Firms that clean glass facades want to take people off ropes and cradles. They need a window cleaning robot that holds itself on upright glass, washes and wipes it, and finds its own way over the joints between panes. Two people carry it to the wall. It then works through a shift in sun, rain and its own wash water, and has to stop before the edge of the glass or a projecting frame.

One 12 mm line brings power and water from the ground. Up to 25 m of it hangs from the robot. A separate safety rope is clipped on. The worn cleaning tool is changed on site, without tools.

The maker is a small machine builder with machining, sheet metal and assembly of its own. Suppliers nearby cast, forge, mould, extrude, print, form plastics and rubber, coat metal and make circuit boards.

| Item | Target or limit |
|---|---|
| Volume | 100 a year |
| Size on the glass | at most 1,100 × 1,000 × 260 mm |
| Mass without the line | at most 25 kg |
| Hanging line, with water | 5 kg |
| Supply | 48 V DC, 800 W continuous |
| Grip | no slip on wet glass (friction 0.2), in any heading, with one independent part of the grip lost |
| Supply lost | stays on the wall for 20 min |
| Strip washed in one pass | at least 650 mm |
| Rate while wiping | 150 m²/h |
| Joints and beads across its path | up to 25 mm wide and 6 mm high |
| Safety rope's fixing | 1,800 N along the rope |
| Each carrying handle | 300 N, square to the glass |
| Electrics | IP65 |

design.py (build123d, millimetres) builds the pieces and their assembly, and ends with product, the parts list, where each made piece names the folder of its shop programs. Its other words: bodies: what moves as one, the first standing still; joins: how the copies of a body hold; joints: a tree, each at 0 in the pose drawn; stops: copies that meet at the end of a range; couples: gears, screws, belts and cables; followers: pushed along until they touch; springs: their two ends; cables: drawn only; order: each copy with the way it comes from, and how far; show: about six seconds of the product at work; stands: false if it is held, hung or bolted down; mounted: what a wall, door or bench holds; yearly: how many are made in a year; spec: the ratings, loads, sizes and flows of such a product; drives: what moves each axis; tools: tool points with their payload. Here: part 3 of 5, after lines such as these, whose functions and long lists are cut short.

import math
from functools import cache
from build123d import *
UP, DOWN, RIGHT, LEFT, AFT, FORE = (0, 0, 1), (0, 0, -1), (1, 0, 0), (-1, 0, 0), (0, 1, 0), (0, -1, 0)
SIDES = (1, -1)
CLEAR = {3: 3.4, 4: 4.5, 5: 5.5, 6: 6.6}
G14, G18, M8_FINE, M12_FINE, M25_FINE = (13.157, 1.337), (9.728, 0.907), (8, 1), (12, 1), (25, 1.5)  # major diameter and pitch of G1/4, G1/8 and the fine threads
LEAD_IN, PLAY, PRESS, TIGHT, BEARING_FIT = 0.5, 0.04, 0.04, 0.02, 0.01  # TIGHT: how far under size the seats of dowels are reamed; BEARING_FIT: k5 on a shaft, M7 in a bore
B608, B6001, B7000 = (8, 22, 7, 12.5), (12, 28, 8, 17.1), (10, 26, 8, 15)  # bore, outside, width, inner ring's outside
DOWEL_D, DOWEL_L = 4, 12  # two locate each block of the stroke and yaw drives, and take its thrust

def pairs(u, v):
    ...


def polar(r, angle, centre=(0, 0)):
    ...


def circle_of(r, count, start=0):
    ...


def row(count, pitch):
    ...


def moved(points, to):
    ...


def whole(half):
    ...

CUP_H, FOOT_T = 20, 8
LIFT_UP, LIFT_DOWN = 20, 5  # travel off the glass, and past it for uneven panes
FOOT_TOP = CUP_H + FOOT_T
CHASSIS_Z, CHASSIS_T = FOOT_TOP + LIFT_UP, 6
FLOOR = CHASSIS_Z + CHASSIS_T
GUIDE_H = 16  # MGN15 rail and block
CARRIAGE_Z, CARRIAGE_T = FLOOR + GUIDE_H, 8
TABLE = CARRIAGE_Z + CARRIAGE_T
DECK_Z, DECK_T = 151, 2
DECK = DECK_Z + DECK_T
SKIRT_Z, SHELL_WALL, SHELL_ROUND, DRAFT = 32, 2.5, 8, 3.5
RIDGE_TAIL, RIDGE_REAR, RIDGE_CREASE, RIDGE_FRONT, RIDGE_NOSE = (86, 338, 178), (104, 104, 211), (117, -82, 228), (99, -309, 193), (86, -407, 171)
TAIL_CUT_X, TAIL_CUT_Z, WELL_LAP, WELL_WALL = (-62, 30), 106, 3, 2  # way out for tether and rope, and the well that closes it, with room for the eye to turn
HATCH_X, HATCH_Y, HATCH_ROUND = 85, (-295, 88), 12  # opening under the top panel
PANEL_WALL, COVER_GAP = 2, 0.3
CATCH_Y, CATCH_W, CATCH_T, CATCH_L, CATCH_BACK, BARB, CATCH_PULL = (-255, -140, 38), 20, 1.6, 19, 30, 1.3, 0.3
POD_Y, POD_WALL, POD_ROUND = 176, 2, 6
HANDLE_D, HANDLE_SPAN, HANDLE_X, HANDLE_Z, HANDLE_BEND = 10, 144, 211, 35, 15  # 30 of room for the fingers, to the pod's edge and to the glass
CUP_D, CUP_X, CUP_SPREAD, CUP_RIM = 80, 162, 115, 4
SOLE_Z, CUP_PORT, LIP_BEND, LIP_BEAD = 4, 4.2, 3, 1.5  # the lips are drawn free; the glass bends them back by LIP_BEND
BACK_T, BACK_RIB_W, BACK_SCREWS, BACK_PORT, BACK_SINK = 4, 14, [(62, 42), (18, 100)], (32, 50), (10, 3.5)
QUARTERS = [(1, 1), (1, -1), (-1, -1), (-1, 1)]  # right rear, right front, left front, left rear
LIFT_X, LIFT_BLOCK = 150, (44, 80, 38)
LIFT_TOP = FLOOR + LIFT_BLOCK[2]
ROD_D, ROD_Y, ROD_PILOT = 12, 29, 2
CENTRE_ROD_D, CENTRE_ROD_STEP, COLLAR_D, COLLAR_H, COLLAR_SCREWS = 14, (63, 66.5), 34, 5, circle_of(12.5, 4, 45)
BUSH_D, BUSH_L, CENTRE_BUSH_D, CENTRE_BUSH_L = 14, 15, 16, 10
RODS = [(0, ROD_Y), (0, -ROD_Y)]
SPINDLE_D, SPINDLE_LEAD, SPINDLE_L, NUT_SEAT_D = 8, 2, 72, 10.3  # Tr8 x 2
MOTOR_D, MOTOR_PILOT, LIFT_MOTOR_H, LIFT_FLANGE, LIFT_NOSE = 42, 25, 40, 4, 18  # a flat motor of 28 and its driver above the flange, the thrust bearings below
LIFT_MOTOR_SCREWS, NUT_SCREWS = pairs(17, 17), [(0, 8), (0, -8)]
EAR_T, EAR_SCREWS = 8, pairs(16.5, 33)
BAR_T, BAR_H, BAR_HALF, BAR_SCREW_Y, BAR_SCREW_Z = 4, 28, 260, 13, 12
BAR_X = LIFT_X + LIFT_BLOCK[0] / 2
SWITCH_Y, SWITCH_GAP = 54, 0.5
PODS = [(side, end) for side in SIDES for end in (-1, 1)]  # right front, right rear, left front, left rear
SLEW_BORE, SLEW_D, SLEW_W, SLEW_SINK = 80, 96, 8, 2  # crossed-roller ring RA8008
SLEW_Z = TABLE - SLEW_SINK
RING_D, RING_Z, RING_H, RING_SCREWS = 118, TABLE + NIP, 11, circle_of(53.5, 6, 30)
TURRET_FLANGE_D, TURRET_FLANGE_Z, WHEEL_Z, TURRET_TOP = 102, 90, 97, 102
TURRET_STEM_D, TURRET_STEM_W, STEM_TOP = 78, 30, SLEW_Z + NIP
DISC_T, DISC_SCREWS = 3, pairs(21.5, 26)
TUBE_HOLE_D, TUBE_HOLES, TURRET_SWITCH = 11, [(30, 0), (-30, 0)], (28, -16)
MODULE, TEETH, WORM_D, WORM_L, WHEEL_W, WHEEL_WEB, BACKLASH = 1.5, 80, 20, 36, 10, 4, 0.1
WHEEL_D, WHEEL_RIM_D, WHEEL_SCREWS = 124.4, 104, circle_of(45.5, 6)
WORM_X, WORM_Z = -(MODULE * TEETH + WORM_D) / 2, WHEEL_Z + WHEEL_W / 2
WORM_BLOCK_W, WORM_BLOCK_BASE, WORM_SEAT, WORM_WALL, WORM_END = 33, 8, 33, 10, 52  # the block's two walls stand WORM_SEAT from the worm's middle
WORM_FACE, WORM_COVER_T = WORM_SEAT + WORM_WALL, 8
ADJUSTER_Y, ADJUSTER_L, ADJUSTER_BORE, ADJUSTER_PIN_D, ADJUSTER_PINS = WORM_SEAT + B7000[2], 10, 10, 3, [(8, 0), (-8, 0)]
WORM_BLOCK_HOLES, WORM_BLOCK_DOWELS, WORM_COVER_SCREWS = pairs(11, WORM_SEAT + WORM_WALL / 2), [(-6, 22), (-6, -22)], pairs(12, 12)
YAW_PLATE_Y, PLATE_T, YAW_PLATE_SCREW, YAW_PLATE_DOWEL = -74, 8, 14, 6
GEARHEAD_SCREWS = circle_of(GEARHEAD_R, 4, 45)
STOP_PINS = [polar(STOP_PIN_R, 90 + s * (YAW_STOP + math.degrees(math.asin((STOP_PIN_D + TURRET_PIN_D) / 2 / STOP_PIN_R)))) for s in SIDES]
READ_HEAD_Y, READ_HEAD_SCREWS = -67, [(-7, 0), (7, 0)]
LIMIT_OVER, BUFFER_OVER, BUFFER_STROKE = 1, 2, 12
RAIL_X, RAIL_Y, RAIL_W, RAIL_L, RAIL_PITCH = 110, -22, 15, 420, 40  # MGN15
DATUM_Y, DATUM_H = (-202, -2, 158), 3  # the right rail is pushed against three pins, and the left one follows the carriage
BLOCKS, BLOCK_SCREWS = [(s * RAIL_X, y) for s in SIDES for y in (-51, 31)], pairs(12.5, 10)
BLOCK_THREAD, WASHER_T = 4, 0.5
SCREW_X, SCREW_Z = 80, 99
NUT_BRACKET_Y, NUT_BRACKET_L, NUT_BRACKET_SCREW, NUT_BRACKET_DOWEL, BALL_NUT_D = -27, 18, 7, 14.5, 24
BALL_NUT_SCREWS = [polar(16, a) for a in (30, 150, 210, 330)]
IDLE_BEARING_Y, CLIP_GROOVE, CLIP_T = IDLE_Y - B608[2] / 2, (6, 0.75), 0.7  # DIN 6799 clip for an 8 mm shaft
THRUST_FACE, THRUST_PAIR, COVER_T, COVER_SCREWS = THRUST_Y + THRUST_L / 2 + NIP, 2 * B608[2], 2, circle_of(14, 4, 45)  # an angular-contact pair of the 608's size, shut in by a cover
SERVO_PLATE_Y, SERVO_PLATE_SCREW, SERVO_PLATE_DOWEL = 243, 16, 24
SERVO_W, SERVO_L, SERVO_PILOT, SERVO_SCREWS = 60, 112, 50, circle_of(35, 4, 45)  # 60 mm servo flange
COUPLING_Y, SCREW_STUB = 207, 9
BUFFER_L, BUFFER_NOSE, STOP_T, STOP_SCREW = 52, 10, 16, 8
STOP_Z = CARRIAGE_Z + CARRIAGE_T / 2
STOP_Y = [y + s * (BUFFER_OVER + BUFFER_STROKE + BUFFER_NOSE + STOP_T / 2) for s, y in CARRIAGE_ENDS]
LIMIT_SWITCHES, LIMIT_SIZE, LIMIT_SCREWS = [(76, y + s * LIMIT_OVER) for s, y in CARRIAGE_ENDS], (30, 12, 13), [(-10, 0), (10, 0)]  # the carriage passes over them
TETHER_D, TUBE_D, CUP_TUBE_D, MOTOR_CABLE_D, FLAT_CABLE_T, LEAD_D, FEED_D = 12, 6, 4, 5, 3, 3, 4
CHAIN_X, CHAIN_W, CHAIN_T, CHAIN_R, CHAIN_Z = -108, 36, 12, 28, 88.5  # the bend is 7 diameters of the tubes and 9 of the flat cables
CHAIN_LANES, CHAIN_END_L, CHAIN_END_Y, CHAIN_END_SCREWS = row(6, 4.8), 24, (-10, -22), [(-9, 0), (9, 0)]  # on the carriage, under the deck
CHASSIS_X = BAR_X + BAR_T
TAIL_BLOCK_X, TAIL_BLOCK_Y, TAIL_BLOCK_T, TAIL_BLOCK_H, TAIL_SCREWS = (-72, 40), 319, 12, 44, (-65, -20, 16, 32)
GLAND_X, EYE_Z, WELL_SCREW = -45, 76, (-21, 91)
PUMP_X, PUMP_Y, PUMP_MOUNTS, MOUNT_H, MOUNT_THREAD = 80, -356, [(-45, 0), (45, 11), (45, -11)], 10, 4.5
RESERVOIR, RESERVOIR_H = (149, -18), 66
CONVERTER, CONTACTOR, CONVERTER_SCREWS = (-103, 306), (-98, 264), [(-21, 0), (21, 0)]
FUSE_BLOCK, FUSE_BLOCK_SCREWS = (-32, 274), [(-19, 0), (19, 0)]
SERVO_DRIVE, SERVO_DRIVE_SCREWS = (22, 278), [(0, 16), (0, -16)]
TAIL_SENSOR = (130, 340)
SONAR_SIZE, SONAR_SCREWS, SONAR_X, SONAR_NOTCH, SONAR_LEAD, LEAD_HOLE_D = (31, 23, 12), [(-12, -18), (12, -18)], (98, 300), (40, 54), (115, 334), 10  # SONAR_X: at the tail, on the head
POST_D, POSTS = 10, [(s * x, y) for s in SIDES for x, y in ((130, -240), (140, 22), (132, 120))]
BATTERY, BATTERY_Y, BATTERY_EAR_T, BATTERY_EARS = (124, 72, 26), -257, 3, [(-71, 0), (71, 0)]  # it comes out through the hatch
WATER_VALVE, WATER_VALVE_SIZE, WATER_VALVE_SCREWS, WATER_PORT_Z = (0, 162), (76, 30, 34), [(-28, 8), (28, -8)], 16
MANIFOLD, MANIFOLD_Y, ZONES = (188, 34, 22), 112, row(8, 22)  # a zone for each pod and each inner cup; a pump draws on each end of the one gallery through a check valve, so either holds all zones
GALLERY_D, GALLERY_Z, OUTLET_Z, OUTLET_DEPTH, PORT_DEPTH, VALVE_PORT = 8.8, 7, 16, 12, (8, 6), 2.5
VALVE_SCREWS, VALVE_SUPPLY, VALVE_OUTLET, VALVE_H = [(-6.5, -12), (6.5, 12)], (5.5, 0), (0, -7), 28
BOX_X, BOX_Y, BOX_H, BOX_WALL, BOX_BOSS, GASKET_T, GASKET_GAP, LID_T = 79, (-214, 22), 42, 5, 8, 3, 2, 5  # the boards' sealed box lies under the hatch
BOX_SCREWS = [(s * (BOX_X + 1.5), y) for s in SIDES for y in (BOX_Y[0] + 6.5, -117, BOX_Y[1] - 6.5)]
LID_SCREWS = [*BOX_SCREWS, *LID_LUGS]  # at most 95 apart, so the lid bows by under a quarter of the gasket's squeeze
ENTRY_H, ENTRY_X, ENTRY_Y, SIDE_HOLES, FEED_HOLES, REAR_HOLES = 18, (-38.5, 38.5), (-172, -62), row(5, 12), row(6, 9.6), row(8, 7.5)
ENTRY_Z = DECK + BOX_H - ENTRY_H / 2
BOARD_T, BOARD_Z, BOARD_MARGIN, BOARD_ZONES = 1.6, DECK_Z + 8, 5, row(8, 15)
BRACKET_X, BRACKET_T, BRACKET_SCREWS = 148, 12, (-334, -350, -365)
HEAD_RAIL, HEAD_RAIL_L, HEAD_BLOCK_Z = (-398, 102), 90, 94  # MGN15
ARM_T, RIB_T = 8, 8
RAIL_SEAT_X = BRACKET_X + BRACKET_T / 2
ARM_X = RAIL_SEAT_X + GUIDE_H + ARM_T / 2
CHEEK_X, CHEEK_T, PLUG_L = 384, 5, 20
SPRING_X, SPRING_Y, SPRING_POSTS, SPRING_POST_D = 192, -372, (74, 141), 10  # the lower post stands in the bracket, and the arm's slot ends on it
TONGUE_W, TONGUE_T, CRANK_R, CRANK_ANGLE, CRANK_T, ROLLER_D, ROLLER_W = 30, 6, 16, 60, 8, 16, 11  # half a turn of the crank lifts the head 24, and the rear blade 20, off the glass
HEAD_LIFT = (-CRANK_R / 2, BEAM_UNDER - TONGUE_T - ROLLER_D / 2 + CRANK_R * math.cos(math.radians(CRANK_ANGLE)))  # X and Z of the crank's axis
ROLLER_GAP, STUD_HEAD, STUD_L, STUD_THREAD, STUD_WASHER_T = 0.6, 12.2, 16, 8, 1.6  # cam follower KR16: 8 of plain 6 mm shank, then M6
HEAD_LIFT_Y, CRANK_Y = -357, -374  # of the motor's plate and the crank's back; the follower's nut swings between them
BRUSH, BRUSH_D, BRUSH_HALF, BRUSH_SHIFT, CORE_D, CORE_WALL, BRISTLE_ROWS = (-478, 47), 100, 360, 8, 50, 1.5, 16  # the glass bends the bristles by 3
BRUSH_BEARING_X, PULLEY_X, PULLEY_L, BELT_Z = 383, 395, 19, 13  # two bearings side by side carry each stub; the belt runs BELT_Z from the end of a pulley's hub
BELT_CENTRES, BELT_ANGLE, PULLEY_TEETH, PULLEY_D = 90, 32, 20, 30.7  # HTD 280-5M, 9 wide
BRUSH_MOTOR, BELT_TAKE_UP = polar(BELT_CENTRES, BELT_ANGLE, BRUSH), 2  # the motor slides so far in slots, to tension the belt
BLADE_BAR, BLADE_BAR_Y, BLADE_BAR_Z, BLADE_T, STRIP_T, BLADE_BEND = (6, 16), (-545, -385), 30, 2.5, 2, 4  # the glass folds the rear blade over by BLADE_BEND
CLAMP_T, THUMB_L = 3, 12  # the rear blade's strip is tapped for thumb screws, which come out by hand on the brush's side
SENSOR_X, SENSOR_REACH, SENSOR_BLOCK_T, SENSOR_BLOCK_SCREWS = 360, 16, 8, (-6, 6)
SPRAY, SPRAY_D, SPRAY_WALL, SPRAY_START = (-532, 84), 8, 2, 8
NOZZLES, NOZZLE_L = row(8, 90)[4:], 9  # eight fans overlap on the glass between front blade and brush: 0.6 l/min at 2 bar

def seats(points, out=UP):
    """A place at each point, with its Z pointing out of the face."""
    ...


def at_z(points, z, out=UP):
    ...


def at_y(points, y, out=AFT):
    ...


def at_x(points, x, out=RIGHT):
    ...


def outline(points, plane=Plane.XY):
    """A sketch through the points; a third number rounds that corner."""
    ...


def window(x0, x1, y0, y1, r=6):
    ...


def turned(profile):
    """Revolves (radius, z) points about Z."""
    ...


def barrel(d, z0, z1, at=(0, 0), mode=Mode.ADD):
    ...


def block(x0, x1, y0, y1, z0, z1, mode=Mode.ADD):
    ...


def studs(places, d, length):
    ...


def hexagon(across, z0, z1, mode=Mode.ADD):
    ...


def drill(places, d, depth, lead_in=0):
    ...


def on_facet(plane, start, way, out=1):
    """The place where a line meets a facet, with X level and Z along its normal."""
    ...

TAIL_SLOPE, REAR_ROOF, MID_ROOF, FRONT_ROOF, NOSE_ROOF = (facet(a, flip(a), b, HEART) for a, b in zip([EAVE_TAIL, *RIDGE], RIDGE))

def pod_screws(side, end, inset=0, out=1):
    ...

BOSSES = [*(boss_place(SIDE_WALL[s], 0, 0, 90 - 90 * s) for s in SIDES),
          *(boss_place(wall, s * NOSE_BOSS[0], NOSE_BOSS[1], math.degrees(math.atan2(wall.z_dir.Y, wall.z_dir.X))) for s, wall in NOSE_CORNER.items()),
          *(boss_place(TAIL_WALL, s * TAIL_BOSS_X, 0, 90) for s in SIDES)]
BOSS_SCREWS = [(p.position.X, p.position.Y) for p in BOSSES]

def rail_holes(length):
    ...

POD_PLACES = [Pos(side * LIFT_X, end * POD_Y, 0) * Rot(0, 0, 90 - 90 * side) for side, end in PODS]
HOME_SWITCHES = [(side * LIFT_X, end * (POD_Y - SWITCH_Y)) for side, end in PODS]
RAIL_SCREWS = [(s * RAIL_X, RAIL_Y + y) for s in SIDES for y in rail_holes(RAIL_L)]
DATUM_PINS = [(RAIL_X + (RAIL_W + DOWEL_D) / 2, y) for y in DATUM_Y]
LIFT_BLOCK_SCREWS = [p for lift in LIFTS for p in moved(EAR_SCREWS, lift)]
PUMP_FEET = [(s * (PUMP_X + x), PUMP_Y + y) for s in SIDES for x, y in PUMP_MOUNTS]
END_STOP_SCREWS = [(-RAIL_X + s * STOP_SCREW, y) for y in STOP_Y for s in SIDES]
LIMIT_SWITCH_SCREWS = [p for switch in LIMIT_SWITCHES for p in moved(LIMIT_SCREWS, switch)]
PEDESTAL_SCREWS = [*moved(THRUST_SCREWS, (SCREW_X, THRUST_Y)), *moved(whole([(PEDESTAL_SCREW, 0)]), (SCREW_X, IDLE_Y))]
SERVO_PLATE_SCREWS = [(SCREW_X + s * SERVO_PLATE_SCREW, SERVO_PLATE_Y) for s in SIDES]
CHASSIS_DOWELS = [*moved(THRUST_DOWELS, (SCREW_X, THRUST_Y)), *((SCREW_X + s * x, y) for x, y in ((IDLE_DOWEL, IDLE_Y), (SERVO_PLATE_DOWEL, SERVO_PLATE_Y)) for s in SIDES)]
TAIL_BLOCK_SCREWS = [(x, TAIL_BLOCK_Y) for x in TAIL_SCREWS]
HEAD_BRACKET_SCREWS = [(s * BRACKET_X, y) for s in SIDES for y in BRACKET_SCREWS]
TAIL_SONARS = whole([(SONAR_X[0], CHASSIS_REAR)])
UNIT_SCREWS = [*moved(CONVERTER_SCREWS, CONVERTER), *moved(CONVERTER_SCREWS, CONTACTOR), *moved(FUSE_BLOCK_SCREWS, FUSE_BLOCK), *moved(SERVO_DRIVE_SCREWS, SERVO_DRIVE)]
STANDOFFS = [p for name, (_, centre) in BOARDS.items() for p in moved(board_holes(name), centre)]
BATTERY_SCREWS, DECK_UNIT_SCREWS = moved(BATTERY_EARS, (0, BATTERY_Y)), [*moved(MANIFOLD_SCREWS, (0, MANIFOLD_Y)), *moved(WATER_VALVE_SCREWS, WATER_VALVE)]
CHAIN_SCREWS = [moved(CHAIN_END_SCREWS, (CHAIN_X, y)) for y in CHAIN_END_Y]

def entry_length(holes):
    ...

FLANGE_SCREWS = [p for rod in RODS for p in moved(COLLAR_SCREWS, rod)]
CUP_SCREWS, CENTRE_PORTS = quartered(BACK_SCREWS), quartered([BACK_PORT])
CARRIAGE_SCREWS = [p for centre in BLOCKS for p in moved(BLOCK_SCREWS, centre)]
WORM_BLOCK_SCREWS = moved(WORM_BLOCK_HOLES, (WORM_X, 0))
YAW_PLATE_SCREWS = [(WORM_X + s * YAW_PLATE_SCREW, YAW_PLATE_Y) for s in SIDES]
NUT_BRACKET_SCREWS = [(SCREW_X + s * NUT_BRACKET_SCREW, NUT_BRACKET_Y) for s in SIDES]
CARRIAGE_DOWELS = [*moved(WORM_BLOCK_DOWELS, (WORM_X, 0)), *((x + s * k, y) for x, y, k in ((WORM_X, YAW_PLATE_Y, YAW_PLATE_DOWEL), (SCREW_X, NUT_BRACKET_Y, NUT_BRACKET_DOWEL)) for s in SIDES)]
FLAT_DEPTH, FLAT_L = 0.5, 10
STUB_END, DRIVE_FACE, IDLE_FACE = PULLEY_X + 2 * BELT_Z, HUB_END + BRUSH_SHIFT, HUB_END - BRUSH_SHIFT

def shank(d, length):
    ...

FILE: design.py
@cache
def make_cap_screw(d, length):
    head, key = {3: (5.5, 2.5), 4: (7, 3), 5: (8.5, 4), 6: (10, 5)}[d]
    with BuildPart() as screw:
        turned([*shank(d, length), (head / 2, 0), (head / 2, 0.9 * d), (head / 2 - 0.1 * d, d), (0, d)])
        hexagon(key, 0.45 * d, d, Mode.SUBTRACT)
    return screw.part


@cache
def make_button_screw(d, length):
    head, key = {3: (5.7, 2), 4: (7.6, 2.5), 5: (9.5, 3), 6: (10.5, 4)}[d]
    with BuildPart() as screw:
        turned([*shank(d, length), (head / 2, 0), (head / 2, 0.09 * d), (0.38 * head, 0.4 * d, 0.4 * d), (0.25 * head, 0.55 * d), (0, 0.55 * d)])
        hexagon(key, 0.22 * d, d, Mode.SUBTRACT)
    return screw.part


@cache
def make_tapping_screw(length):
    with BuildPart() as screw:
        turned([(0, -length), (0.35, -length), (1.75, 2.8 - length), (1.75, 0), (3.3, 0), (3.3, 1.7), (2.25, 2.9), (0, 2.9)])
        block(-1.8, 1.8, -0.4, 0.4, 1.4, 3, Mode.SUBTRACT)
        block(-0.4, 0.4, -1.8, 1.8, 1.4, 3, Mode.SUBTRACT)
    return screw.part


@cache
def make_set_screw():
    with BuildPart() as screw:
        turned([*shank(4, 6), (0, 0)])
        hexagon(2, -2.3, 0, Mode.SUBTRACT)
    return screw.part


@cache
def make_spring_post(reach):
    """M6; the spring's hook lies in its groove, reach from its shoulder."""
    r = SPRING_POST_D / 2
    with BuildPart() as post:
        turned([*shank(6, 8), (r, 0), (r, reach - 1.5), (r - 1.5, reach), (r, reach + 1.5), (r, reach + 8.5), (r - 0.5, reach + 9), (0, reach + 9)])
        hexagon(4, reach + 5, reach + 9, Mode.SUBTRACT)
    return post.part


@cache
def make_nut(d, across, h):
    with BuildPart() as nut:
        hexagon(across, 0, h)
        barrel(d, 0, h, mode=Mode.SUBTRACT)
    return nut.part


@cache
def make_sleeve(bore, d, z0, z1, flange=None):
    """Washers, bushes, seals, inserts, standoffs and clinch nuts; flange is (diameter, from, to)."""
    with BuildPart() as sleeve:
        barrel(d, z0, z1)
        if flange:
            barrel(*flange)
        barrel(bore, z0 - 5, z1 + 5, mode=Mode.SUBTRACT)
    return sleeve.part


@cache
def make_dowel(d, length):
    with BuildPart() as pin:
        turned([(0, 0), (0.4 * d, 0), (d / 2, 0.1 * d), (d / 2, length - 0.1 * d), (0.4 * d, length), (0, length)])
    return pin.part


def make_thumb_screw():
    """M3, with a high knurled head."""
    with BuildPart() as screw:
        turned([*shank(3, THUMB_L), (3, 0), (3, 5), (6, 5), (6, 7.5), (0, 7.5)])
    return screw.part


def make_circlip():
    with BuildPart() as clip:
        barrel(12, 0, CLIP_T)
        barrel(CLIP_GROOVE[0], 0, CLIP_T, mode=Mode.SUBTRACT)
        block(0, 6, -2.6, 2.6, 0, CLIP_T, Mode.SUBTRACT)
    return clip.part


@cache
def ball_ring(edge, race, width):
    with BuildPart() as ring:
        turned([(edge / 2, 0), (race / 2, 0), (race / 2, width / 2 - 1), (race / 2 + 1, width / 2), (race / 2, width / 2 + 1), (race / 2, width), (edge / 2, width)])
    return ring.part


def make_inner_ring(bearing):
    return ball_ring(bearing[0], bearing[3], bearing[2])


def make_outer_ring(bearing):
    return ball_ring(bearing[1], bearing[3] + 0.06, bearing[2])


@cache
def make_slew_ring(inner):
    race, edge = (SLEW_BORE + SLEW_D) / 4 + (-0.02 if inner else 0.02), SLEW_BORE / 2 if inner else SLEW_D / 2
    with BuildPart() as ring:
        turned([(edge, 0), (race, 0), (race, 2), (race + 2, 4), (race, 6), (race, SLEW_W), (edge, SLEW_W)])
    return ring.part


@cache
def make_pump_mount():
    with BuildPart() as mount:
        turned([(0, -6), (2, -6), (2, 0), (5, 0), (5, MOUNT_H - 1), (4.5, MOUNT_H), (0, MOUNT_H)])
        drill(at_z([(0, 0)], MOUNT_H), 4, MOUNT_THREAD)
    return mount.part


def make_buffer():
    """A hydraulic shock absorber with its lock nut at z = 0; its rod is drawn fixed at full length"""
    nose, tip = STOP_T + BUFFER_NOSE, STOP_T + BUFFER_NOSE + BUFFER_STROKE
    with BuildPart() as buffer:
        turned([(0, -tip), (3, -tip), (3, 3 - tip), (1.75, 3 - tip), (1.75, -nose), (M12_FINE[0] / 2, -nose), (M12_FINE[0] / 2, BUFFER_L - nose), (0, BUFFER_L - nose)])
        hexagon(14, 0, 4)
    return buffer.part


@cache
def make_tube_guide():
    """A slit snap bush; two vacuum tubes slide in it as the centre foot lifts."""
    r, grip = TUBE_HOLE_D / 2 - 0.05, TURRET_TOP - STEM_TOP + 0.1
    with BuildPart() as guide:
        turned([(5, 1), (7, 1), (7, 0), (r, 0), (r, -grip), (r + 0.5, -grip), (r - 0.2, -grip - 4), (4.8, -grip - 4), (4.5, -grip - 3), (4.5, 0.5)])
        for w, d in ((0.8, 8), (8, 0.8)):
            block(-w, w, -d, d, -grip - 4, 10 - grip, Mode.SUBTRACT)
    return guide.part


def make_lead_grommet():
    r = LEAD_HOLE_D / 2
    with BuildPart() as grommet:
        turned([(2.5, -1.5), (r, -1.5), (r + 1, 0), (r, 0), (r, CHASSIS_T), (r + 2, CHASSIS_T), (r + 1.5, CHASSIS_T + 1.5), (2.5, CHASSIS_T + 1.5)])
    return grommet.part


def make_rope_eye():
    with BuildPart() as eye:
        turned([*shank(12, 20.5), (15, 0), (15, 5), (10, 11), (0, 11)])
        with Locations(Pos(0, 0, 26.5) * Rot(0, 90, 0)):
            Torus(21, 6)
        block(-20, 20, -20, 20, -1, 0, Mode.SUBTRACT)
        barrel(12, -1, 0)
    return eye.part


def make_cable_gland():
    with BuildPart() as gland:
        barrel(M25_FINE[0], -TAIL_BLOCK_T, 0)
        hexagon(29, 0, 6)
        turned([(0, 6), (12.5, 6), (12.5, 24), (9, 30), (0, 30)])
        hexagon(27, 11, 23)
        barrel(TETHER_D, -TAIL_BLOCK_T, 30, mode=Mode.SUBTRACT)
    return gland.part


# ---------------------------------------------------------------- bought drives and guides

def rail_section(gap):
    return whole([(7.5 + gap, 0), (7.5 + gap, 5.5 + gap), (6 + gap, 6.5 + gap), (6 + gap, 7.5 - gap), (7.5 + gap, 8.5 - gap), (7.5 + gap, 10 + gap)])


@cache
def make_rail(length):
    with BuildPart() as rail:
        extrude(outline(rail_section(0), Plane.XZ), length / 2, both=True)
        drill(at_z([(0, y) for y in rail_holes(length)], 10), 3.5, 10)
        drill(at_z([(0, y) for y in rail_holes(length)], 10), 6, 4.5)
    return rail.part


@cache
def make_rail_block():
    with BuildPart() as runner:
        block(-16, 16, -14, 14, 4, GUIDE_H)
        block(-15.5, 15.5, -21, 21, 4, GUIDE_H - 0.5)  # end caps with wipers
        extrude(outline(rail_section(0.03), Plane.XZ), 21, both=True, mode=Mode.SUBTRACT)
        drill(at_z(BLOCK_SCREWS, GUIDE_H), 3, BLOCK_THREAD)
    return runner.part


@cache
def make_lift_motor():
    with BuildPart() as motor:
        extrude(window(-MOTOR_D / 2, MOTOR_D / 2, -MOTOR_D / 2, MOTOR_D / 2, 3), LIFT_FLANGE)
        turned([(0, -LIFT_NOSE), (12, -LIFT_NOSE), (12, -3), ((MOTOR_PILOT - PLAY) / 2, -2), ((MOTOR_PILOT - PLAY) / 2, 1), (20.5, 1), (20.5, 28), (19.5, 28), (19.5, 29), (20.5, 29),
                (20.5, LIFT_MOTOR_H - 1), (19.5, LIFT_MOTOR_H), (0, LIFT_MOTOR_H)])
        block(-16, -2, -8, 8, LIFT_MOTOR_H, LIFT_MOTOR_H + 7)  # sockets of its driver
        barrel(26, 4, 20, mode=Mode.SUBTRACT)
        barrel(SPINDLE_D + 0.06, -LIFT_NOSE, 4, mode=Mode.SUBTRACT)
        drill(at_z(LIFT_MOTOR_SCREWS, LIFT_FLANGE), CLEAR[3], LIFT_FLANGE)
    return motor.part


@cache
def make_lift_spindle():
    with BuildPart() as spindle:
        turned([*shank(SPINDLE_D, SPINDLE_L)[:3], (SPINDLE_D / 2, 4.05), (12.6, 4.05), (12.6, 19.95), (0, 19.95)])
    return spindle.part


@cache
def make_lift_nut():
    with BuildPart() as nut:
        barrel(10.2, -1.5, 15)
        barrel(22, 0, 4)
        barrel(SPINDLE_D + 0.06, -1.5, 15, mode=Mode.SUBTRACT)
        drill(at_z(NUT_SCREWS, 4), 3, 4)
    return nut.part


YAW_MOTOR_L, BRUSH_MOTOR_L, HEAD_MOTOR_L, YAW_SHAFT_L = 108, 104, 84, 16


def gear_motor(length):
    r, head = MOTOR_D / 2, length - 60
    with BuildPart() as motor:
        turned([(0, 2), ((MOTOR_PILOT - PLAY) / 2, 2), ((MOTOR_PILOT - PLAY) / 2, 0), (r, 0), (r, -head), (r - 1.5, -head), (r - 1.5, -head - 3), (r, -head - 3),
                (r, 15 - length), (r - 1, 15 - length), (r - 1, 14 - length), (r, 14 - length), (r, 1 - length), (r - 1, -length), (0, -length)])
        block(-8, 8, -r - 7, 3 - r, 1 - length, 13 - length)  # sockets of its driver
        barrel(24, -16, -8, mode=Mode.SUBTRACT)
        barrel(8.04, -8, 2, mode=Mode.SUBTRACT)
        drill(at_z(GEARHEAD_SCREWS, 0), 3, 8)
    return motor.part


def output_shaft(d, length, flat, depth):
    """With the planet carrier or rotor that keeps it in its case."""
    with BuildPart() as shaft:
        turned([(0, -15.95), (11.5, -15.95), (11.5, -8.05), (d / 2 - 0.01, -8.05), (d / 2 - 0.01, length - LEAD_IN), (d / 2 - LEAD_IN, length), (0, length)])
        block(-d, d, d / 2 - depth, d, length - flat, length, Mode.SUBTRACT)
    return shaft.part


def make_yaw_motor():
    return gear_motor(YAW_MOTOR_L)


def make_brush_motor():
    return gear_motor(BRUSH_MOTOR_L)


def make_head_motor():
    return gear_motor(HEAD_MOTOR_L)


def make_yaw_shaft():
    return output_shaft(8, YAW_SHAFT_L, FLAT_L, FLAT_DEPTH)

def make_head_shaft():
    return output_shaft(8, HEAD_LIFT_Y + PLATE_T / 2 - CRANK_Y + CRANK_T, FLAT_L, FLAT_DEPTH)


def make_roller_stud():
    near, far = ROLLER_GAP - 0.1, ROLLER_GAP + ROLLER_W + 0.1
    with BuildPart() as stud:
        turned([*shank(6, STUD_L), (6, 0), (6, near), (4.98, near), (4.98, far), (6, far), (6, STUD_HEAD), (0, STUD_HEAD)])
        hexagon(4, STUD_HEAD - 4, STUD_HEAD, Mode.SUBTRACT)
    return stud.part


def make_brush_shaft():
    return output_shaft(8, PULLEY_X + PULLEY_L - 1 - CHEEK_X, PULLEY_L - 1, FLAT_DEPTH)


def make_servo_shaft():
    return output_shaft(14, 30, 20, 1)


def make_servo():
    half = SERVO_W / 2
    octagon = lambda k: whole([(13 - k, k - half), (half - k, k - 13), (half - k, 13 - k), (13 - k, half - k)])
    with BuildPart() as servo:
        extrude(window(-half, half, -half, half, 4), -7)
        barrel(SERVO_PILOT - PLAY, 0, 3)
        for inset, z0, z1 in ((0, 7, 62), (1, 62, 63), (0, 63, 92), (2, 92, SERVO_L)):  # stator, brake, encoder
            extrude(outline(octagon(inset), Plane.XY.offset(-z1)), z1 - z0)
        block(-10, 10, half - 1, half + 11, -42, -22)
        block(-8, 8, half - 3, half + 8, -88, -72)
        barrel(24, -16, -8, mode=Mode.SUBTRACT)
        barrel(14.04, -8, 3, mode=Mode.SUBTRACT)
        drill(at_z(SERVO_SCREWS, 0), CLEAR[4], 7)
    return servo.part


def coupling(d, length, first, second, inside):
    """Two hubs, each a third of its length and with a set screw; between them lies the spider, or the bellows with room of that diameter inside."""
    a, b = length / 3, 2 * length / 3
    with BuildPart() as hubs:
        turned([(0, 0), (d / 2, 0), (d / 2, a), (d / 2 - 1.5, a), (d / 2 - 1.5, b), (d / 2, b), (d / 2, length), (0, length)])
        barrel(first, 0, a + 0.5, mode=Mode.SUBTRACT)
        barrel(second, b - 0.5, length, mode=Mode.SUBTRACT)
        if inside:
            barrel(inside, a - 0.5, b, mode=Mode.SUBTRACT)
        drill(at_y([(0, SET_SCREW_Z), (0, length - SET_SCREW_Z)], d / 2), 4, d / 2)
    return hubs.part


SET_SCREW_Z, YAW_COUPLING, SERVO_COUPLING = 4.5, (20, 30, 8, 8, None), (30, 30, 6, 14, 17)  # the yaw shafts end short of the spider; the servo's runs on inside the bellows


def make_yaw_coupling():
    return coupling(*YAW_COUPLING)


def make_servo_coupling():
    return coupling(*SERVO_COUPLING)


def make_ball_screw():
    """Ends as the maker of the screw turns them; heights are those along Y in the body."""
    idle, thrust, end = IDLE_BEARING_Y + B608[2], THRUST_FACE - THRUST_PAIR, COUPLING_Y + SCREW_STUB
    with BuildPart() as screw:
        turned([(0, idle - 10), (3.5, idle - 10), (4, idle - 9.5), (4, idle), (6, idle), (6, thrust), (4, thrust), (4, COUPLING_Y - 0.5), (2.99, COUPLING_Y - 0.5), (2.99, end - 0.5), (2.5, end), (0, end)])
        barrel(B608[0], IDLE_BEARING_Y - CLIP_GROOVE[1], IDLE_BEARING_Y, mode=Mode.SUBTRACT)
        barrel(CLIP_GROOVE[0], IDLE_BEARING_Y - CLIP_GROOVE[1], IDLE_BEARING_Y)
        block(-4, 4, 3 - FLAT_DEPTH, 4, COUPLING_Y, end, Mode.SUBTRACT)
    return screw.part


LOCK_NUT_H = 6.5


def make_lock_nut():
    with BuildPart() as nut:
        barrel(12, 0, 1)  # bears on the inner ring only
        hexagon(14, 1, LOCK_NUT_H)
        barrel(M8_FINE[0], 0, LOCK_NUT_H, mode=Mode.SUBTRACT)
    return nut.part


def make_ball_nut():
    with BuildPart() as nut:
        barrel(40, -10, 0)
        block(-25, 25, -15, 15, -10, 0, Mode.INTERSECT)
        barrel(BALL_NUT_D - PLAY, 0, 32)
        barrel(12.06, -10, 32, mode=Mode.SUBTRACT)
        drill(at_z(BALL_NUT_SCREWS, 0), CLEAR[4], 10)
    return nut.part


@cache
def make_pulley():
    with BuildPart() as pulley:
        barrel(PULLEY_D, 8, 18)
        drill(at_z(circle_of(PULLEY_D / 2 - 0.6, PULLEY_TEETH), 18), 3.1, 10)
        for d, z0, z1 in ((20, 0, 7), (36, 7, 8), (36, 18, PULLEY_L)):
            barrel(d, z0, z1)
        barrel(8, 0, PULLEY_L, mode=Mode.SUBTRACT)
        drill(at_y([(0, SET_SCREW_Z)], 10), 4, 10)
    return pulley.part


def make_brush_belt():
    with BuildPart() as belt:
        with BuildSketch(Plane.XY.offset(BELT_Z - 4.5)):
            with Locations((BELT_CENTRES / 2, 0)):
                SlotCenterToCenter(BELT_CENTRES, PULLEY_D + 3.4)
                SlotCenterToCenter(BELT_CENTRES, PULLEY_D, mode=Mode.SUBTRACT)
        extrude(amount=9)
    return belt.part


def make_bristles():
    """Strips of nylon tufts on a carrier sleeve."""
    root, step = CORE_D / 2 + 1.5, 360 / BRISTLE_ROWS
    strips = [polar(r, k * step + a) for k in range(BRISTLE_ROWS) for r, a in ((root, -5), (BRUSH_D / 2, -7), (BRUSH_D / 2, 7), (root, 5))]
    with BuildPart() as bristles:
        extrude(outline(strips), BRUSH_HALF, both=True)
        barrel(CORE_D, -BRUSH_HALF, BRUSH_HALF, mode=Mode.SUBTRACT)
    return bristles.part


# ---------------------------------------------------------------- bought sensors, air, water and electrics

SENSOR_L, SENSOR_SEAT = 30, 16
HOME_SEAT, TURRET_SEAT = CHASSIS_T - SWITCH_GAP, TURRET_TOP - CHASSIS_Z - SWITCH_GAP


@cache
def make_barrel_sensor(seat):
    """M8 x 1; its face lies seat below its lock nut."""
    with BuildPart() as sensor:
        barrel(8, -seat, max(SENSOR_L - seat, 8))
        hexagon(13, 0, 3)
    return sensor.part


def make_frame_sensor():
    """It looks along Y from y = 0."""
    w, d, h = SONAR_SIZE
    with BuildPart() as sensor:
        extrude(window(-w / 2, w / 2, -d, 0, 2), h)
        drill(at_y([(0, h / 2)], 0), 10, 0.5)
        drill(at_z(SONAR_SCREWS, h), 3.2, h)
    return sensor.part


def make_limit_switch():
    w, d, h = LIMIT_SIZE
    with BuildPart() as switch:
        extrude(window(-w / 2, w / 2, -d / 2, d / 2, 2), 5)
        block(-d / 2, d / 2, -d / 2, d / 2, 0, h)
        drill(at_z(LIMIT_SCREWS, 5), CLEAR[3], 5)
    return switch.part


def chain_floor(rise):
    return rise - CHAIN_T / 2 + 1.5


def make_chain_end(rise):
    """An end link of the energy chain, whose middle runs so far off its seat; ties round its floor hold the lines."""
    with BuildPart() as end:
        block(-CHAIN_W / 2, CHAIN_W / 2, -CHAIN_END_L / 2, CHAIN_END_L / 2, 0, rise + CHAIN_T / 2)
        block(3 - CHAIN_W / 2, CHAIN_W / 2 - 3, -CHAIN_END_L, CHAIN_END_L, chain_floor(rise), rise + CHAIN_T, Mode.SUBTRACT)
        drill(at_z(CHAIN_END_SCREWS, rise), CLEAR[3], rise)
    return end.part


def make_entry(holes, d):
    """A split strip of grommets; each is drawn at the largest cable that it takes"""
    half = entry_length(holes) / 2
    with BuildPart() as entry:
        Box(2 * half, BOX_WALL, ENTRY_H)
        for s in SIDES:
            block(-half - 1, half + 1, *sorted((s * BOX_WALL / 2, s * (BOX_WALL / 2 + 1.5))), -ENTRY_H / 2 - 2, ENTRY_H / 2)
        drill(at_y([(x, 0) for x in holes], BOX_WALL), d, 2 * BOX_WALL)
    return entry.part


def make_encoder_strip():
    with BuildPart() as strip:
        revolve(outline([(TURRET_FLANGE_D / 2 + r, TURRET_FLANGE_Z + z) for r, z in ((0, 0.5), (1.3, 0.5), (1.3, 6.5), (0, 6.5))], Plane.XZ), Axis.Z, 70)
    return strip.part


def make_read_head():
    with BuildPart() as head:
        block(-12, 12, -7, 6, 0, 18)
        block(-6, 6, 6, -READ_HEAD_Y - TURRET_FLANGE_D / 2 - 1.8, 12, 18)
        drill(at_z(READ_HEAD_SCREWS, 0, DOWN), 3, 8)
    return head.part


def threaded_nose(d=5, length=4):
    barrel(d, -length, 0)


@cache
def make_push_fitting(d, length, tube):
    with BuildPart() as fitting:
        threaded_nose(d, length)
        hexagon(11, 0, 6)
        barrel(10.5, 6, 15)
        barrel(9, 15, 17)
        drill(at_z([(0, 0)], 17), tube, 12)
        barrel(3, -length, 17, mode=Mode.SUBTRACT)
    return fitting.part


FORK_PORTS, FORK_H = [(0, 5.5), (0, -5.5)], 28


@cache
def make_fork_fitting():
    with BuildPart() as fitting:
        threaded_nose()
        hexagon(10, 0, 6)
        block(-5.25, 5.25, -5.5, 5.5, 6, 20)
        studs(at_z(FORK_PORTS, 8), 10.6, FORK_H - 8)
        drill(at_z(FORK_PORTS, FORK_H), CUP_TUBE_D, 12)
        drill(at_z(FORK_PORTS, FORK_H), 3, 17)
        block(-1.4, 1.4, -5.5, 5.5, 10, 13, Mode.SUBTRACT)
        barrel(2.6, -4, 12, mode=Mode.SUBTRACT)
    return fitting.part


FLOW_FUSE_H, BANJO_Z, BANJO_REACH = 12, 5, 12


def make_flow_fuse():
    """It shuts but for a bleed when a cup of its zone lies open, and opens again once the zone seals; its ball is left out"""
    with BuildPart() as fuse:
        threaded_nose()
        hexagon(9, 0, FLOW_FUSE_H)
        drill(at_z([(0, 0)], FLOW_FUSE_H), 5, 5.5)
        barrel(2.6, -4, FLOW_FUSE_H, mode=Mode.SUBTRACT)
    return fuse.part


def make_banjo():
    """A hollow screw through a swivelling ring with a barb."""
    with BuildPart() as banjo:
        threaded_nose()
        barrel(10, 0, BANJO_Z + 3)
        hexagon(8, 0, BANJO_Z + 5)
        studs(at_x([(0, BANJO_Z)], 0), 3.2, BANJO_REACH)
        drill(at_x([(0, BANJO_Z)], BANJO_REACH), 2, BANJO_REACH)
        barrel(3, -4, BANJO_Z + 2, mode=Mode.SUBTRACT)
    return banjo.part


VALVE_PLUG = (5, -8.5, VALVE_H - 3)


def make_valve():
    """Unpowered it joins cup and vacuum; powered it shuts the supply and vents the cup through its cap, which is drawn shut"""
    with BuildPart() as valve:
        extrude(window(-10, 10, -16, 16, 2), 8)
        extrude(Pos(0, 0, 8) * window(-7.5, 7.5, -8.5, 8.5, 2), VALVE_H - 8)
        studs(seats([VALVE_PLUG], FORE), 4, 0.4)
        drill(at_z(VALVE_SCREWS, 8), CLEAR[3], 8)
        drill(at_z([VALVE_SUPPLY, VALVE_OUTLET], 0, DOWN), VALVE_PORT, 5)
        extrude(outline([(-1, -8), (1.2, -8), (6.5, 1), (4.3, 1)], Plane.XY.offset(3)), 2, mode=Mode.SUBTRACT)
    return valve.part


FILTER_L, FILTER_R, GAUGE_PORT, PRESSURE_SENSOR_L = 28, 7.5, 15, 22


def make_filter():
    """Its element and water bowl lie between its thread and the gauge port, so the sensor reads the cup even if they clog."""
    with BuildPart() as bowl:
        threaded_nose()
        hexagon(10, 0, 3)
        turned([(0, 3), (FILTER_R, 3), (FILTER_R, 20), (5.2, 22), (5.2, FILTER_L), (0, FILTER_L)])
        studs(at_y([(0, GAUGE_PORT)], 0), 9, FILTER_R)
        drill(at_z([(0, 0)], FILTER_L), CUP_TUBE_D, 8)
        drill(at_y([(0, GAUGE_PORT)], FILTER_R), 5, 5)
        drill(at_y([(0, GAUGE_PORT)], FILTER_R), 2, FILTER_R)
        barrel(3, -4, FILTER_L, mode=Mode.SUBTRACT)
    return bowl.part


def make_pressure_sensor():
    with BuildPart() as sensor:
        threaded_nose()
        hexagon(10, 0, 5)
        turned([(0, 5), (5.5, 5), (5.5, 18), (3, PRESSURE_SENSOR_L), (0, PRESSURE_SENSOR_L)])
        drill(at_z([(0, 0)], -4, DOWN), 2, 7)
    return sensor.part


PUMP_INLET = (22, 9, 66)


@cache
def make_vacuum_pump():
    with BuildPart() as pump:
        extrude(window(-50, 50, -19, 19, 4), 2)
        studs(at_x([(0, 22)], -39), 35, 44)  # motor
        extrude(Pos(0, 0, 2) * window(3, 39, -18, 18, 3), 42)  # crankcase
        barrel(35, 44, 56, (21, 0))  # diaphragm head
        ports = at_z([(PUMP_INLET[0], s * PUMP_INLET[1]) for s in SIDES], 56)
        studs(ports, 4.4, 10)
        drill([p * Pos(0, 0, 10) for p in ports], 2.6, 14)
        drill(at_z(PUMP_MOUNTS, 2), CLEAR[4], 2)
    return pump.part


def make_water_valve():
    w, d, h = WATER_VALVE_SIZE
    with BuildPart() as valve:
        extrude(window(-w / 2, w / 2, -d / 2, d / 2, 4), WATER_PORT_Z + 6)
        studs(at_z([(-20, 0), (18, 0)], 0), 24, h)  # regulator and coil
        for s in SIDES:
            drill(at_x([(0, WATER_PORT_Z)], s * w / 2, (s, 0, 0)), TUBE_D, 12)
        drill(at_x([(0, WATER_PORT_Z)], w / 2), 3, w)
        drill(at_z(WATER_VALVE_SCREWS, 0, DOWN), 4, 10)
    return valve.part


def make_nozzle():
    with BuildPart() as nozzle:
        threaded_nose(4, 2.5)
        hexagon(6, 0, NOZZLE_L)
        barrel(2, -2.5, NOZZLE_L - 1, mode=Mode.SUBTRACT)
        barrel(0.35, 0, NOZZLE_L, mode=Mode.SUBTRACT)
    return nozzle.part


RESERVOIR_PORTS = [(0, 9), (0, -9)]  # to the pump, and to the manifold


@cache
def make_reservoir():
    """On the wall the pump draws from its upper port, over 40 ml of water. Its stud is hollow, and a push on its tip from under the chassis drains it."""
    with BuildPart() as bowl:
        threaded_nose(6, 6)
        barrel(2.5, -8, -6)
        turned([(0, 0), (16, 0), (19, 3), (19, RESERVOIR_H - 14), (20, RESERVOIR_H - 14), (20, RESERVOIR_H), (0, RESERVOIR_H)])
        barrel(34, 4, RESERVOIR_H - 4, mode=Mode.SUBTRACT)
        studs(at_z(RESERVOIR_PORTS, RESERVOIR_H), 4.4, 8)
        drill(at_z(RESERVOIR_PORTS, RESERVOIR_H + 8), 2.6, 13)
    return bowl.part


def make_spray_tee():
    with BuildPart() as tee:
        studs(at_x([(0, 0)], -22), 13, 44)
        barrel(11, 0, 20)
        for s in SIDES:
            drill(at_x([(0, 0)], s * 22, (s, 0, 0)), SPRAY_D - 0.08, 22 - SPRAY_START)  # its collets bite
        drill(at_x([(0, 0)], 22), 5, 44)
        drill(at_z([(0, 0)], 20), 6, 10)
        drill(at_z([(0, 0)], 20), 4, 20)
    return tee.part


def potted_unit(w, d, h, screws, fins=0):
    with BuildPart() as unit:
        extrude(window(-w / 2, w / 2, -d / 2, d / 2, 3), h)
        for x in row(fins, 7) if fins else ():
            block(x - 2.2, x + 2.2, 12 - d / 2, d / 2 - 12, h - 9, h, Mode.SUBTRACT)
        drill(at_z(screws, 0, DOWN), 4, 10)
    return unit.part


CONVERTER_SIZE, CONTACTOR_SIZE, FUSE_BLOCK_SIZE, SERVO_DRIVE_SIZE = (56, 40, 26), (56, 36, 40), (48, 38, 32), (34, 48, 62)


def make_battery():
    (w, d, h), reach = BATTERY, BATTERY_EARS[1][0] + 7
    with BuildPart() as pack:
        extrude(window(-w / 2, w / 2, -d / 2, d / 2, 3), h)
        extrude(window(-reach, reach, -10, 10, 4), BATTERY_EAR_T)
        barrel(12, h, h + 3, (40, 15))  # its switch
        drill(at_z(BATTERY_EARS, BATTERY_EAR_T), CLEAR[4], BATTERY_EAR_T)
    return pack.part


def make_converter():
    return potted_unit(*CONVERTER_SIZE, CONVERTER_SCREWS, 7)


def make_contactor():
    return potted_unit(*CONTACTOR_SIZE, CONVERTER_SCREWS)


def make_fuse_block():
    return potted_unit(*FUSE_BLOCK_SIZE, FUSE_BLOCK_SCREWS)


def make_servo_drive():
    return potted_unit(*SERVO_DRIVE_SIZE, SERVO_DRIVE_SCREWS, 4)


STOP_BUTTON_DEPTH = 28


def make_stop_button():
    with BuildPart() as button:
        turned([(0, -STOP_BUTTON_DEPTH), (7, -STOP_BUTTON_DEPTH), (7, -12), (8, -12), (8, 0), (11, 0), (11, 5), (6, 5), (6, 10), (14.5, 10), (14.5, 15), (10, 18), (0, 18)])
    return button.part


# ---------------------------------------------------------------- where every copy stands

def along_y(x, y, z, way=1):
    """Z along Y (or against it), and Y pointing off the glass."""
    return Plane((x, y, z), x_dir=(-way, 0, 0), z_dir=(0, way, 0)).location


def along_x(x, y, z, way=1):
    return Plane((x, y, z), x_dir=(0, way, 0), z_dir=(way, 0, 0)).location


def set_screw(hub, z, flat):
    return hub * Pos(0, flat + 6, z) * Rot(-90, 0, 0)


def under_chassis(points):
    return at_z(points, CHASSIS_Z, DOWN)


def under_carriage(points):
    return at_z(points, CARRIAGE_Z, DOWN)


def both_cheeks(points, x, out=1):
    return [p for s in SIDES for p in at_x(points, s * x, (s * out, 0, 0))]


def stand(point, z, turn=0):
    return Pos(*point, z) * Rot(0, 0, turn)


ALL_LIFTS = [*zip(POD_PLACES, [LIFT_TOP] * 4), (Pos(), TURRET_TOP)]  # the four pods, then the centre
LIFT_MOTORS = [*(p * Pos(0, 0, LIFT_TOP) for p in POD_PLACES), stand((0, 0), TURRET_TOP, 90)]
OUTER_CUPS = [(side * CUP_X, end * (POD_Y + k * CUP_SPREAD)) for side, end in PODS for k in (-1, 1)]
WORM_PLACE, WORM_COVER_PLACE = along_y(WORM_X, 0, WORM_Z, -1), along_y(WORM_X, WORM_FACE, WORM_Z)
YAW_MOTOR_Y, SERVO_Y = YAW_PLATE_Y - PLATE_T / 2, SERVO_PLATE_Y + PLATE_T / 2
YAW_COUPLING_PLACE, SERVO_COUPLING_PLACE = along_y(WORM_X, YAW_MOTOR_Y + YAW_SHAFT_L - YAW_COUPLING[1] / 3, WORM_Z), along_y(SCREW_X, COUPLING_Y, SCREW_Z)
END_STOPS = [stand((-RAIL_X, y), FLOOR, turn) for y, turn in zip(STOP_Y, (0, 180))]
BRUSH_ENDS, ROLLER_ENDS = ([along_x(x, *BRUSH, s) for s in SIDES] for x in (0, BRUSH_SHIFT))
HEAD_MOTOR_PLACE = along_y(HEAD_LIFT[0], HEAD_LIFT_Y + PLATE_T / 2, HEAD_LIFT[1], -1)
CRANK_PLACE = along_y(HEAD_LIFT[0], CRANK_Y, HEAD_LIFT[1], -1) * Rot(0, 0, CRANK_ANGLE - 90)
ROLLER_PLACE = CRANK_PLACE * Pos(CRANK_R, 0, CRANK_T)
STUD_BACK = CRANK_PLACE * Pos(CRANK_R, 0, 0) * Rot(180, 0, 0)
SPRAY_TUBES = [Pos(0, *SPRAY) * Rot(0, 0, turn) for turn in (0, 180)]
PULLEYS = [along_x(STUB_END, *BRUSH, -1), along_x(PULLEY_X, *BRUSH_MOTOR)]  # the brush's has its hub outboard, and its teeth next to the bearings
BLADES = [along_y(0, y + s * BLADE_BAR[0] / 2, 0, s) for y, s in zip(BLADE_BAR_Y, (-1, 1))]
SENSOR_BLOCKS = [stand((s * SENSOR_X, BLADE_BAR_Y[0]), BLADE_BAR_Z + BLADE_BAR[1] / 2) for s in SIDES]
SONARS = [*(Pos(*p, CHASSIS_Z) * Rot(0, 180, 0) for p in TAIL_SONARS), *(stand((s * SONAR_X[1], BLADE_BAR_Y[0] + SONAR_SCREWS[0][1]), BLADE_BAR_Z + BLADE_BAR[1] / 2, 180) for s in SIDES)]
PUMPS = [stand((s * PUMP_X, PUMP_Y), FLOOR + MOUNT_H, 90 - 90 * s) for s in SIDES]
RESERVOIRS = [stand((s * RESERVOIR[0], RESERVOIR[1]), FLOOR) for s in SIDES]
BANJO_TURNS, BACK_TOP = [-90 * sy for _, sy in QUARTERS], SOLE_Z + BACK_T
NUT_FACE = NUT_BRACKET_Y - NUT_BRACKET_L / 2
MANIFOLD_TOP, LID_Z = DECK + MANIFOLD[2], DECK + BOX_H + GASKET_GAP
FILTER_Y = MANIFOLD_Y - MANIFOLD[1] / 2 - FLOW_FUSE_H
FILTERS = [along_y(x, FILTER_Y, DECK + OUTLET_Z, -1) for x in ZONES]
ENTRIES = [stand((s * (BOX_X - BOX_WALL / 2), y), ENTRY_Z, 90) for s in (-1, 1) for y in ENTRY_Y]  # the first takes the 48 V feed
CHAIN_ENDS, CHAIN_RISE = [Pos(CHAIN_X, CHAIN_END_Y[0], TABLE), Pos(CHAIN_X, CHAIN_END_Y[1], DECK_Z) * Rot(180, 0, 0)], (CHAIN_Z - TABLE, DECK_Z - CHAIN_Z - 2 * CHAIN_R)
CATCHES = [on_facet((FRONT_ROOF if y < RIDGE_CREASE[1] else MID_ROOF).offset(COVER_GAP), (s * HATCH_X, y, 0), UP) * Rot(0, 0, 90 - 90 * s) for y in CATCH_Y for s in SIDES]
ARM_FACE = ARM_X + ARM_T / 2

PLACES = {
    # chassis
    "Rail": [stand((s * RAIL_X, RAIL_Y), FLOOR) for s in SIDES],
    "Rail screw": at_z(RAIL_SCREWS, FLOOR + 5.5),
    "Rail block": [stand(p, FLOOR) for p in BLOCKS],
    "Datum pin": at_z(DATUM_PINS, FLOOR + DATUM_H, DOWN),
    "Chassis dowel": at_z(CHASSIS_DOWELS, FLOOR - DOWEL_L / 2),
    "Well screw": at_y([WELL_SCREW], TAIL_BLOCK_Y + TAIL_BLOCK_T / 2 + WELL_WALL),
    "Tail screw": under_chassis(TAIL_BLOCK_SCREWS),
    "Side bar": [Rot(0, 0, turn) * Pos(BAR_X, 0, FLOOR) for turn in (0, 180)],
    "Side bar screw": both_cheeks([(y + k, FLOOR + BAR_SCREW_Z) for y, k in pairs(POD_Y, BAR_SCREW_Y)], CHASSIS_X),
    "Handle": [p * Pos(CHASSIS_X - LIFT_X, 0, HANDLE_Z) for p in POD_PLACES],
    "Handle screw": both_cheeks([(y + k, HANDLE_Z) for y, k in pairs(POD_Y, HANDLE_SPAN / 2)], BAR_X, -1),
    # lifts
    "Lift block": [p * Pos(0, 0, FLOOR) for p in POD_PLACES],
    "Lift block screw": at_z(LIFT_BLOCK_SCREWS, FLOOR + EAR_T),
    "Upper bush": [p * Pos(*rod, top - BUSH_L) for p, top in ALL_LIFTS for rod in RODS],
    "Lower bush": [p * Pos(*rod, FLOOR) for p in POD_PLACES for rod in RODS],
    "Centre bush": at_z(RODS, CHASSIS_Z + LEAD_IN),
    "Lift motor": LIFT_MOTORS,
    "Lift motor screw": [p * Pos(*hole, LIFT_FLANGE) for p in LIFT_MOTORS for hole in LIFT_MOTOR_SCREWS],
    "Lift nut": [p * Pos(0, 0, FOOT_TOP) for p, _ in ALL_LIFTS],
    "Lift nut screw": [p * seat for p, _ in ALL_LIFTS for seat in at_z(NUT_SCREWS, CUP_H, DOWN)],
    "Pod rod": [p * Pos(*rod, FOOT_TOP - ROD_PILOT) for p in POD_PLACES for rod in RODS],
    "Centre rod": at_z(RODS, 0),
    "Flange screw": at_z(FLANGE_SCREWS, CUP_H - COLLAR_H, DOWN),
    "Rod screw": [p * seat for p in POD_PLACES for seat in at_z(RODS, CUP_H, DOWN)],
    "Stop washer": [p * Pos(*rod, top + LIFT_DOWN) for p, top in ALL_LIFTS for rod in RODS],
    "Washer screw": [p * Pos(*rod, top + LIFT_DOWN + 1.2) for p, top in ALL_LIFTS for rod in RODS],
    "Pod foot": [p * Pos(0, 0, CUP_H) for p in POD_PLACES],
    "Outer cup": at_z(OUTER_CUPS, 0),
    "Centre cup": [Rot(0, 0, turn) for turn in (0, 180)],
    "Cup screw": at_z(CUP_SCREWS, FOOT_TOP - BACK_SINK[1]),
    "Fork fitting": [stand(p, FOOT_TOP) for p in OUTER_CUPS[::2]],
    "Cup fitting": [stand(p, FOOT_TOP) for p in OUTER_CUPS[1::2]],
    "Banjo": [stand(p, BACK_TOP, turn) for p, turn in zip(CENTRE_PORTS, BANJO_TURNS)],
    "Home switch": [stand(p, FLOOR) for p in HOME_SWITCHES],
    # carriage
    "Carriage washer": at_z(CARRIAGE_SCREWS, TABLE),
    "Carriage screw": at_z(CARRIAGE_SCREWS, TABLE + WASHER_T),
    "Disc screw": at_z(DISC_SCREWS, SLEW_Z - DISC_T, DOWN),
    "Ring screw": under_carriage(RING_SCREWS),
    "Wheel screw": at_z(WHEEL_SCREWS, WHEEL_Z + WHEEL_WEB),
    "Yaw stop pin": at_z(STOP_PINS, RING_Z),
    "Tube guide": at_z(TUBE_HOLES, TURRET_TOP),
    "Carriage dowel": at_z(CARRIAGE_DOWELS, TABLE - DOWEL_L / 2),
    "Worm bearing": [along_y(WORM_X, y, WORM_Z, -1) for y in (-WORM_SEAT, ADJUSTER_Y)],
    "Worm cover screw": at_y(moved(WORM_COVER_SCREWS, (WORM_X, WORM_Z)), WORM_FACE + WORM_COVER_T),
    "Adjuster screw": [set_screw(WORM_COVER_PLACE, WORM_COVER_T / 2, M25_FINE[0] / 2)],
    "Worm block screw": under_carriage(WORM_BLOCK_SCREWS),
    "Yaw plate screw": under_carriage(YAW_PLATE_SCREWS),
    "Gearhead screw": at_y(moved(GEARHEAD_SCREWS, (WORM_X, WORM_Z)), YAW_MOTOR_Y + PLATE_T),
    "Read head screw": under_carriage(moved(READ_HEAD_SCREWS, (0, READ_HEAD_Y))),
    "Nut bracket screw": under_carriage(NUT_BRACKET_SCREWS),
    "Ball nut screw": at_y(moved(BALL_NUT_SCREWS, (SCREW_X, SCREW_Z)), NUT_FACE - 10, FORE),
    "Chain screw": [CHAIN_ENDS[0] * Pos(*hole, chain_floor(CHAIN_RISE[0])) for hole in CHAIN_END_SCREWS],
    "Set screw": [*(set_screw(YAW_COUPLING_PLACE, z, 4 - FLAT_DEPTH) for z in (SET_SCREW_Z, YAW_COUPLING[1] - SET_SCREW_Z)),
                  set_screw(SERVO_COUPLING_PLACE, SET_SCREW_Z, 3 - FLAT_DEPTH), set_screw(SERVO_COUPLING_PLACE, SERVO_COUPLING[1] - SET_SCREW_Z, 6),
                  *(set_screw(p, SET_SCREW_Z, 4 - FLAT_DEPTH) for p in PULLEYS)],
    "Crank screw": [set_screw(CRANK_PLACE, CRANK_T / 2, 4 - FLAT_DEPTH)],
    # stroke
    "Thrust bearing": [along_y(SCREW_X, THRUST_FACE - k * B608[2], SCREW_Z) for k in (2, 1)],
    "Screw bearing": [along_y(SCREW_X, IDLE_BEARING_Y, SCREW_Z)],
    "Pedestal screw": under_chassis(PEDESTAL_SCREWS),
    "Thrust cover screw": at_y(moved(COVER_SCREWS, (SCREW_X, SCREW_Z)), THRUST_FACE + COVER_T),
    "Servo plate screw": under_chassis(SERVO_PLATE_SCREWS),
    "Servo screw": at_y(moved(SERVO_SCREWS, (SCREW_X, SCREW_Z)), SERVO_Y + 7),
    "End stop": END_STOPS,

    "End stop screw": under_chassis(END_STOP_SCREWS),
    "Buffer": [p * along_y(0, -STOP_T / 2, STOP_Z - FLOOR, -1) for p in END_STOPS],
    "Limit switch": [stand(p, FLOOR) for p in LIMIT_SWITCHES],
    "Limit switch screw": at_z(LIMIT_SWITCH_SCREWS, FLOOR + 5),
    # air, water and electrics
    "Pump mount": at_z(PUMP_FEET, FLOOR),
    "Vacuum pump": PUMPS,
    "Pump screw": at_z(PUMP_FEET, FLOOR + MOUNT_H + 2),
    "Reservoir": RESERVOIRS,
    "Unit screw": under_chassis(UNIT_SCREWS),
    "Edge sensor": [*(stand(p, FLOOR) for p in whole([TAIL_SENSOR])), *(p * Pos(0, -SENSOR_REACH, SENSOR_BLOCK_T) for p in SENSOR_BLOCKS)],
    "Frame sensor": SONARS,
    "Lead grommet": at_z(whole([SONAR_LEAD]), CHASSIS_Z),
    "Frame sensor screw": [p * Pos(*hole, SONAR_SIZE[2]) for p in SONARS for hole in SONAR_SCREWS],
    "Deck post": at_z(POSTS, FLOOR),
    "Post screw": under_chassis(POSTS),
    "Deck screw": at_z(POSTS, DECK),
    "Standoff": at_z(STANDOFFS, DECK_Z),
    "Board screw": at_z(STANDOFFS, BOARD_Z + BOARD_T),
    "Clinch nut": at_z(BATTERY_SCREWS, DECK_Z, DOWN),
    "Battery screw": at_z(BATTERY_SCREWS, DECK + BATTERY_EAR_T),
    "Deck unit screw": at_z(DECK_UNIT_SCREWS, DECK_Z, DOWN),
    "Chain nut": at_z(CHAIN_SCREWS[1], DECK),
    "Deck chain screw": [CHAIN_ENDS[1] * Pos(*hole, chain_floor(CHAIN_RISE[1])) for hole in CHAIN_END_SCREWS],
    "Box screw": at_z(BOX_SCREWS, DECK_Z, DOWN),
    "Box insert": at_z(LID_SCREWS, LID_Z),
    "Lid screw": at_z(LID_SCREWS, LID_Z + LID_T),
    "Side entry": ENTRIES[1:],
    "Rear entry": [Pos(x, BOX_Y[1] - BOX_WALL / 2, ENTRY_Z) for x in ENTRY_X],
    "Check valve": at_z([(x + VALVE_SUPPLY[0], MANIFOLD_Y + VALVE_SUPPLY[1]) for x in ZONES], MANIFOLD_TOP),
    "Valve": [stand((x, MANIFOLD_Y), MANIFOLD_TOP) for x in ZONES],
    "Valve screw": at_z([p for x in ZONES for p in moved(VALVE_SCREWS, (x, MANIFOLD_Y))], MANIFOLD_TOP + 8),
    "Flow fuse": [p * Pos(0, 0, -FLOW_FUSE_H) for p in FILTERS],
    "Filter": FILTERS,
    "Pressure sensor": [p * Pos(0, FILTER_R, GAUGE_PORT) * Rot(-90, 0, 0) for p in FILTERS],
    "Manifold fitting": [along_x(s * MANIFOLD[0] / 2, MANIFOLD_Y, DECK + GALLERY_Z, s) for s in SIDES],
    # covers
    "Shell boss": BOSSES,
    "Boss insert": [p * Rot(180, 0, 0) for p in BOSSES],
    "Shell screw": under_chassis(BOSS_SCREWS),
    "Pod screw": [p for side, end in PODS for p in pod_screws(side, end, SHELL_WALL, -1)],
    "Panel catch": CATCHES,
    "Panel keeper": CATCHES,
    # head
    "Head bracket": [Pos(s * BRACKET_X, 0, 0) for s in SIDES],
    "Head bracket screw": under_chassis(HEAD_BRACKET_SCREWS),
    "Head rail": [along_x(s * RAIL_SEAT_X, *HEAD_RAIL, s) for s in SIDES],
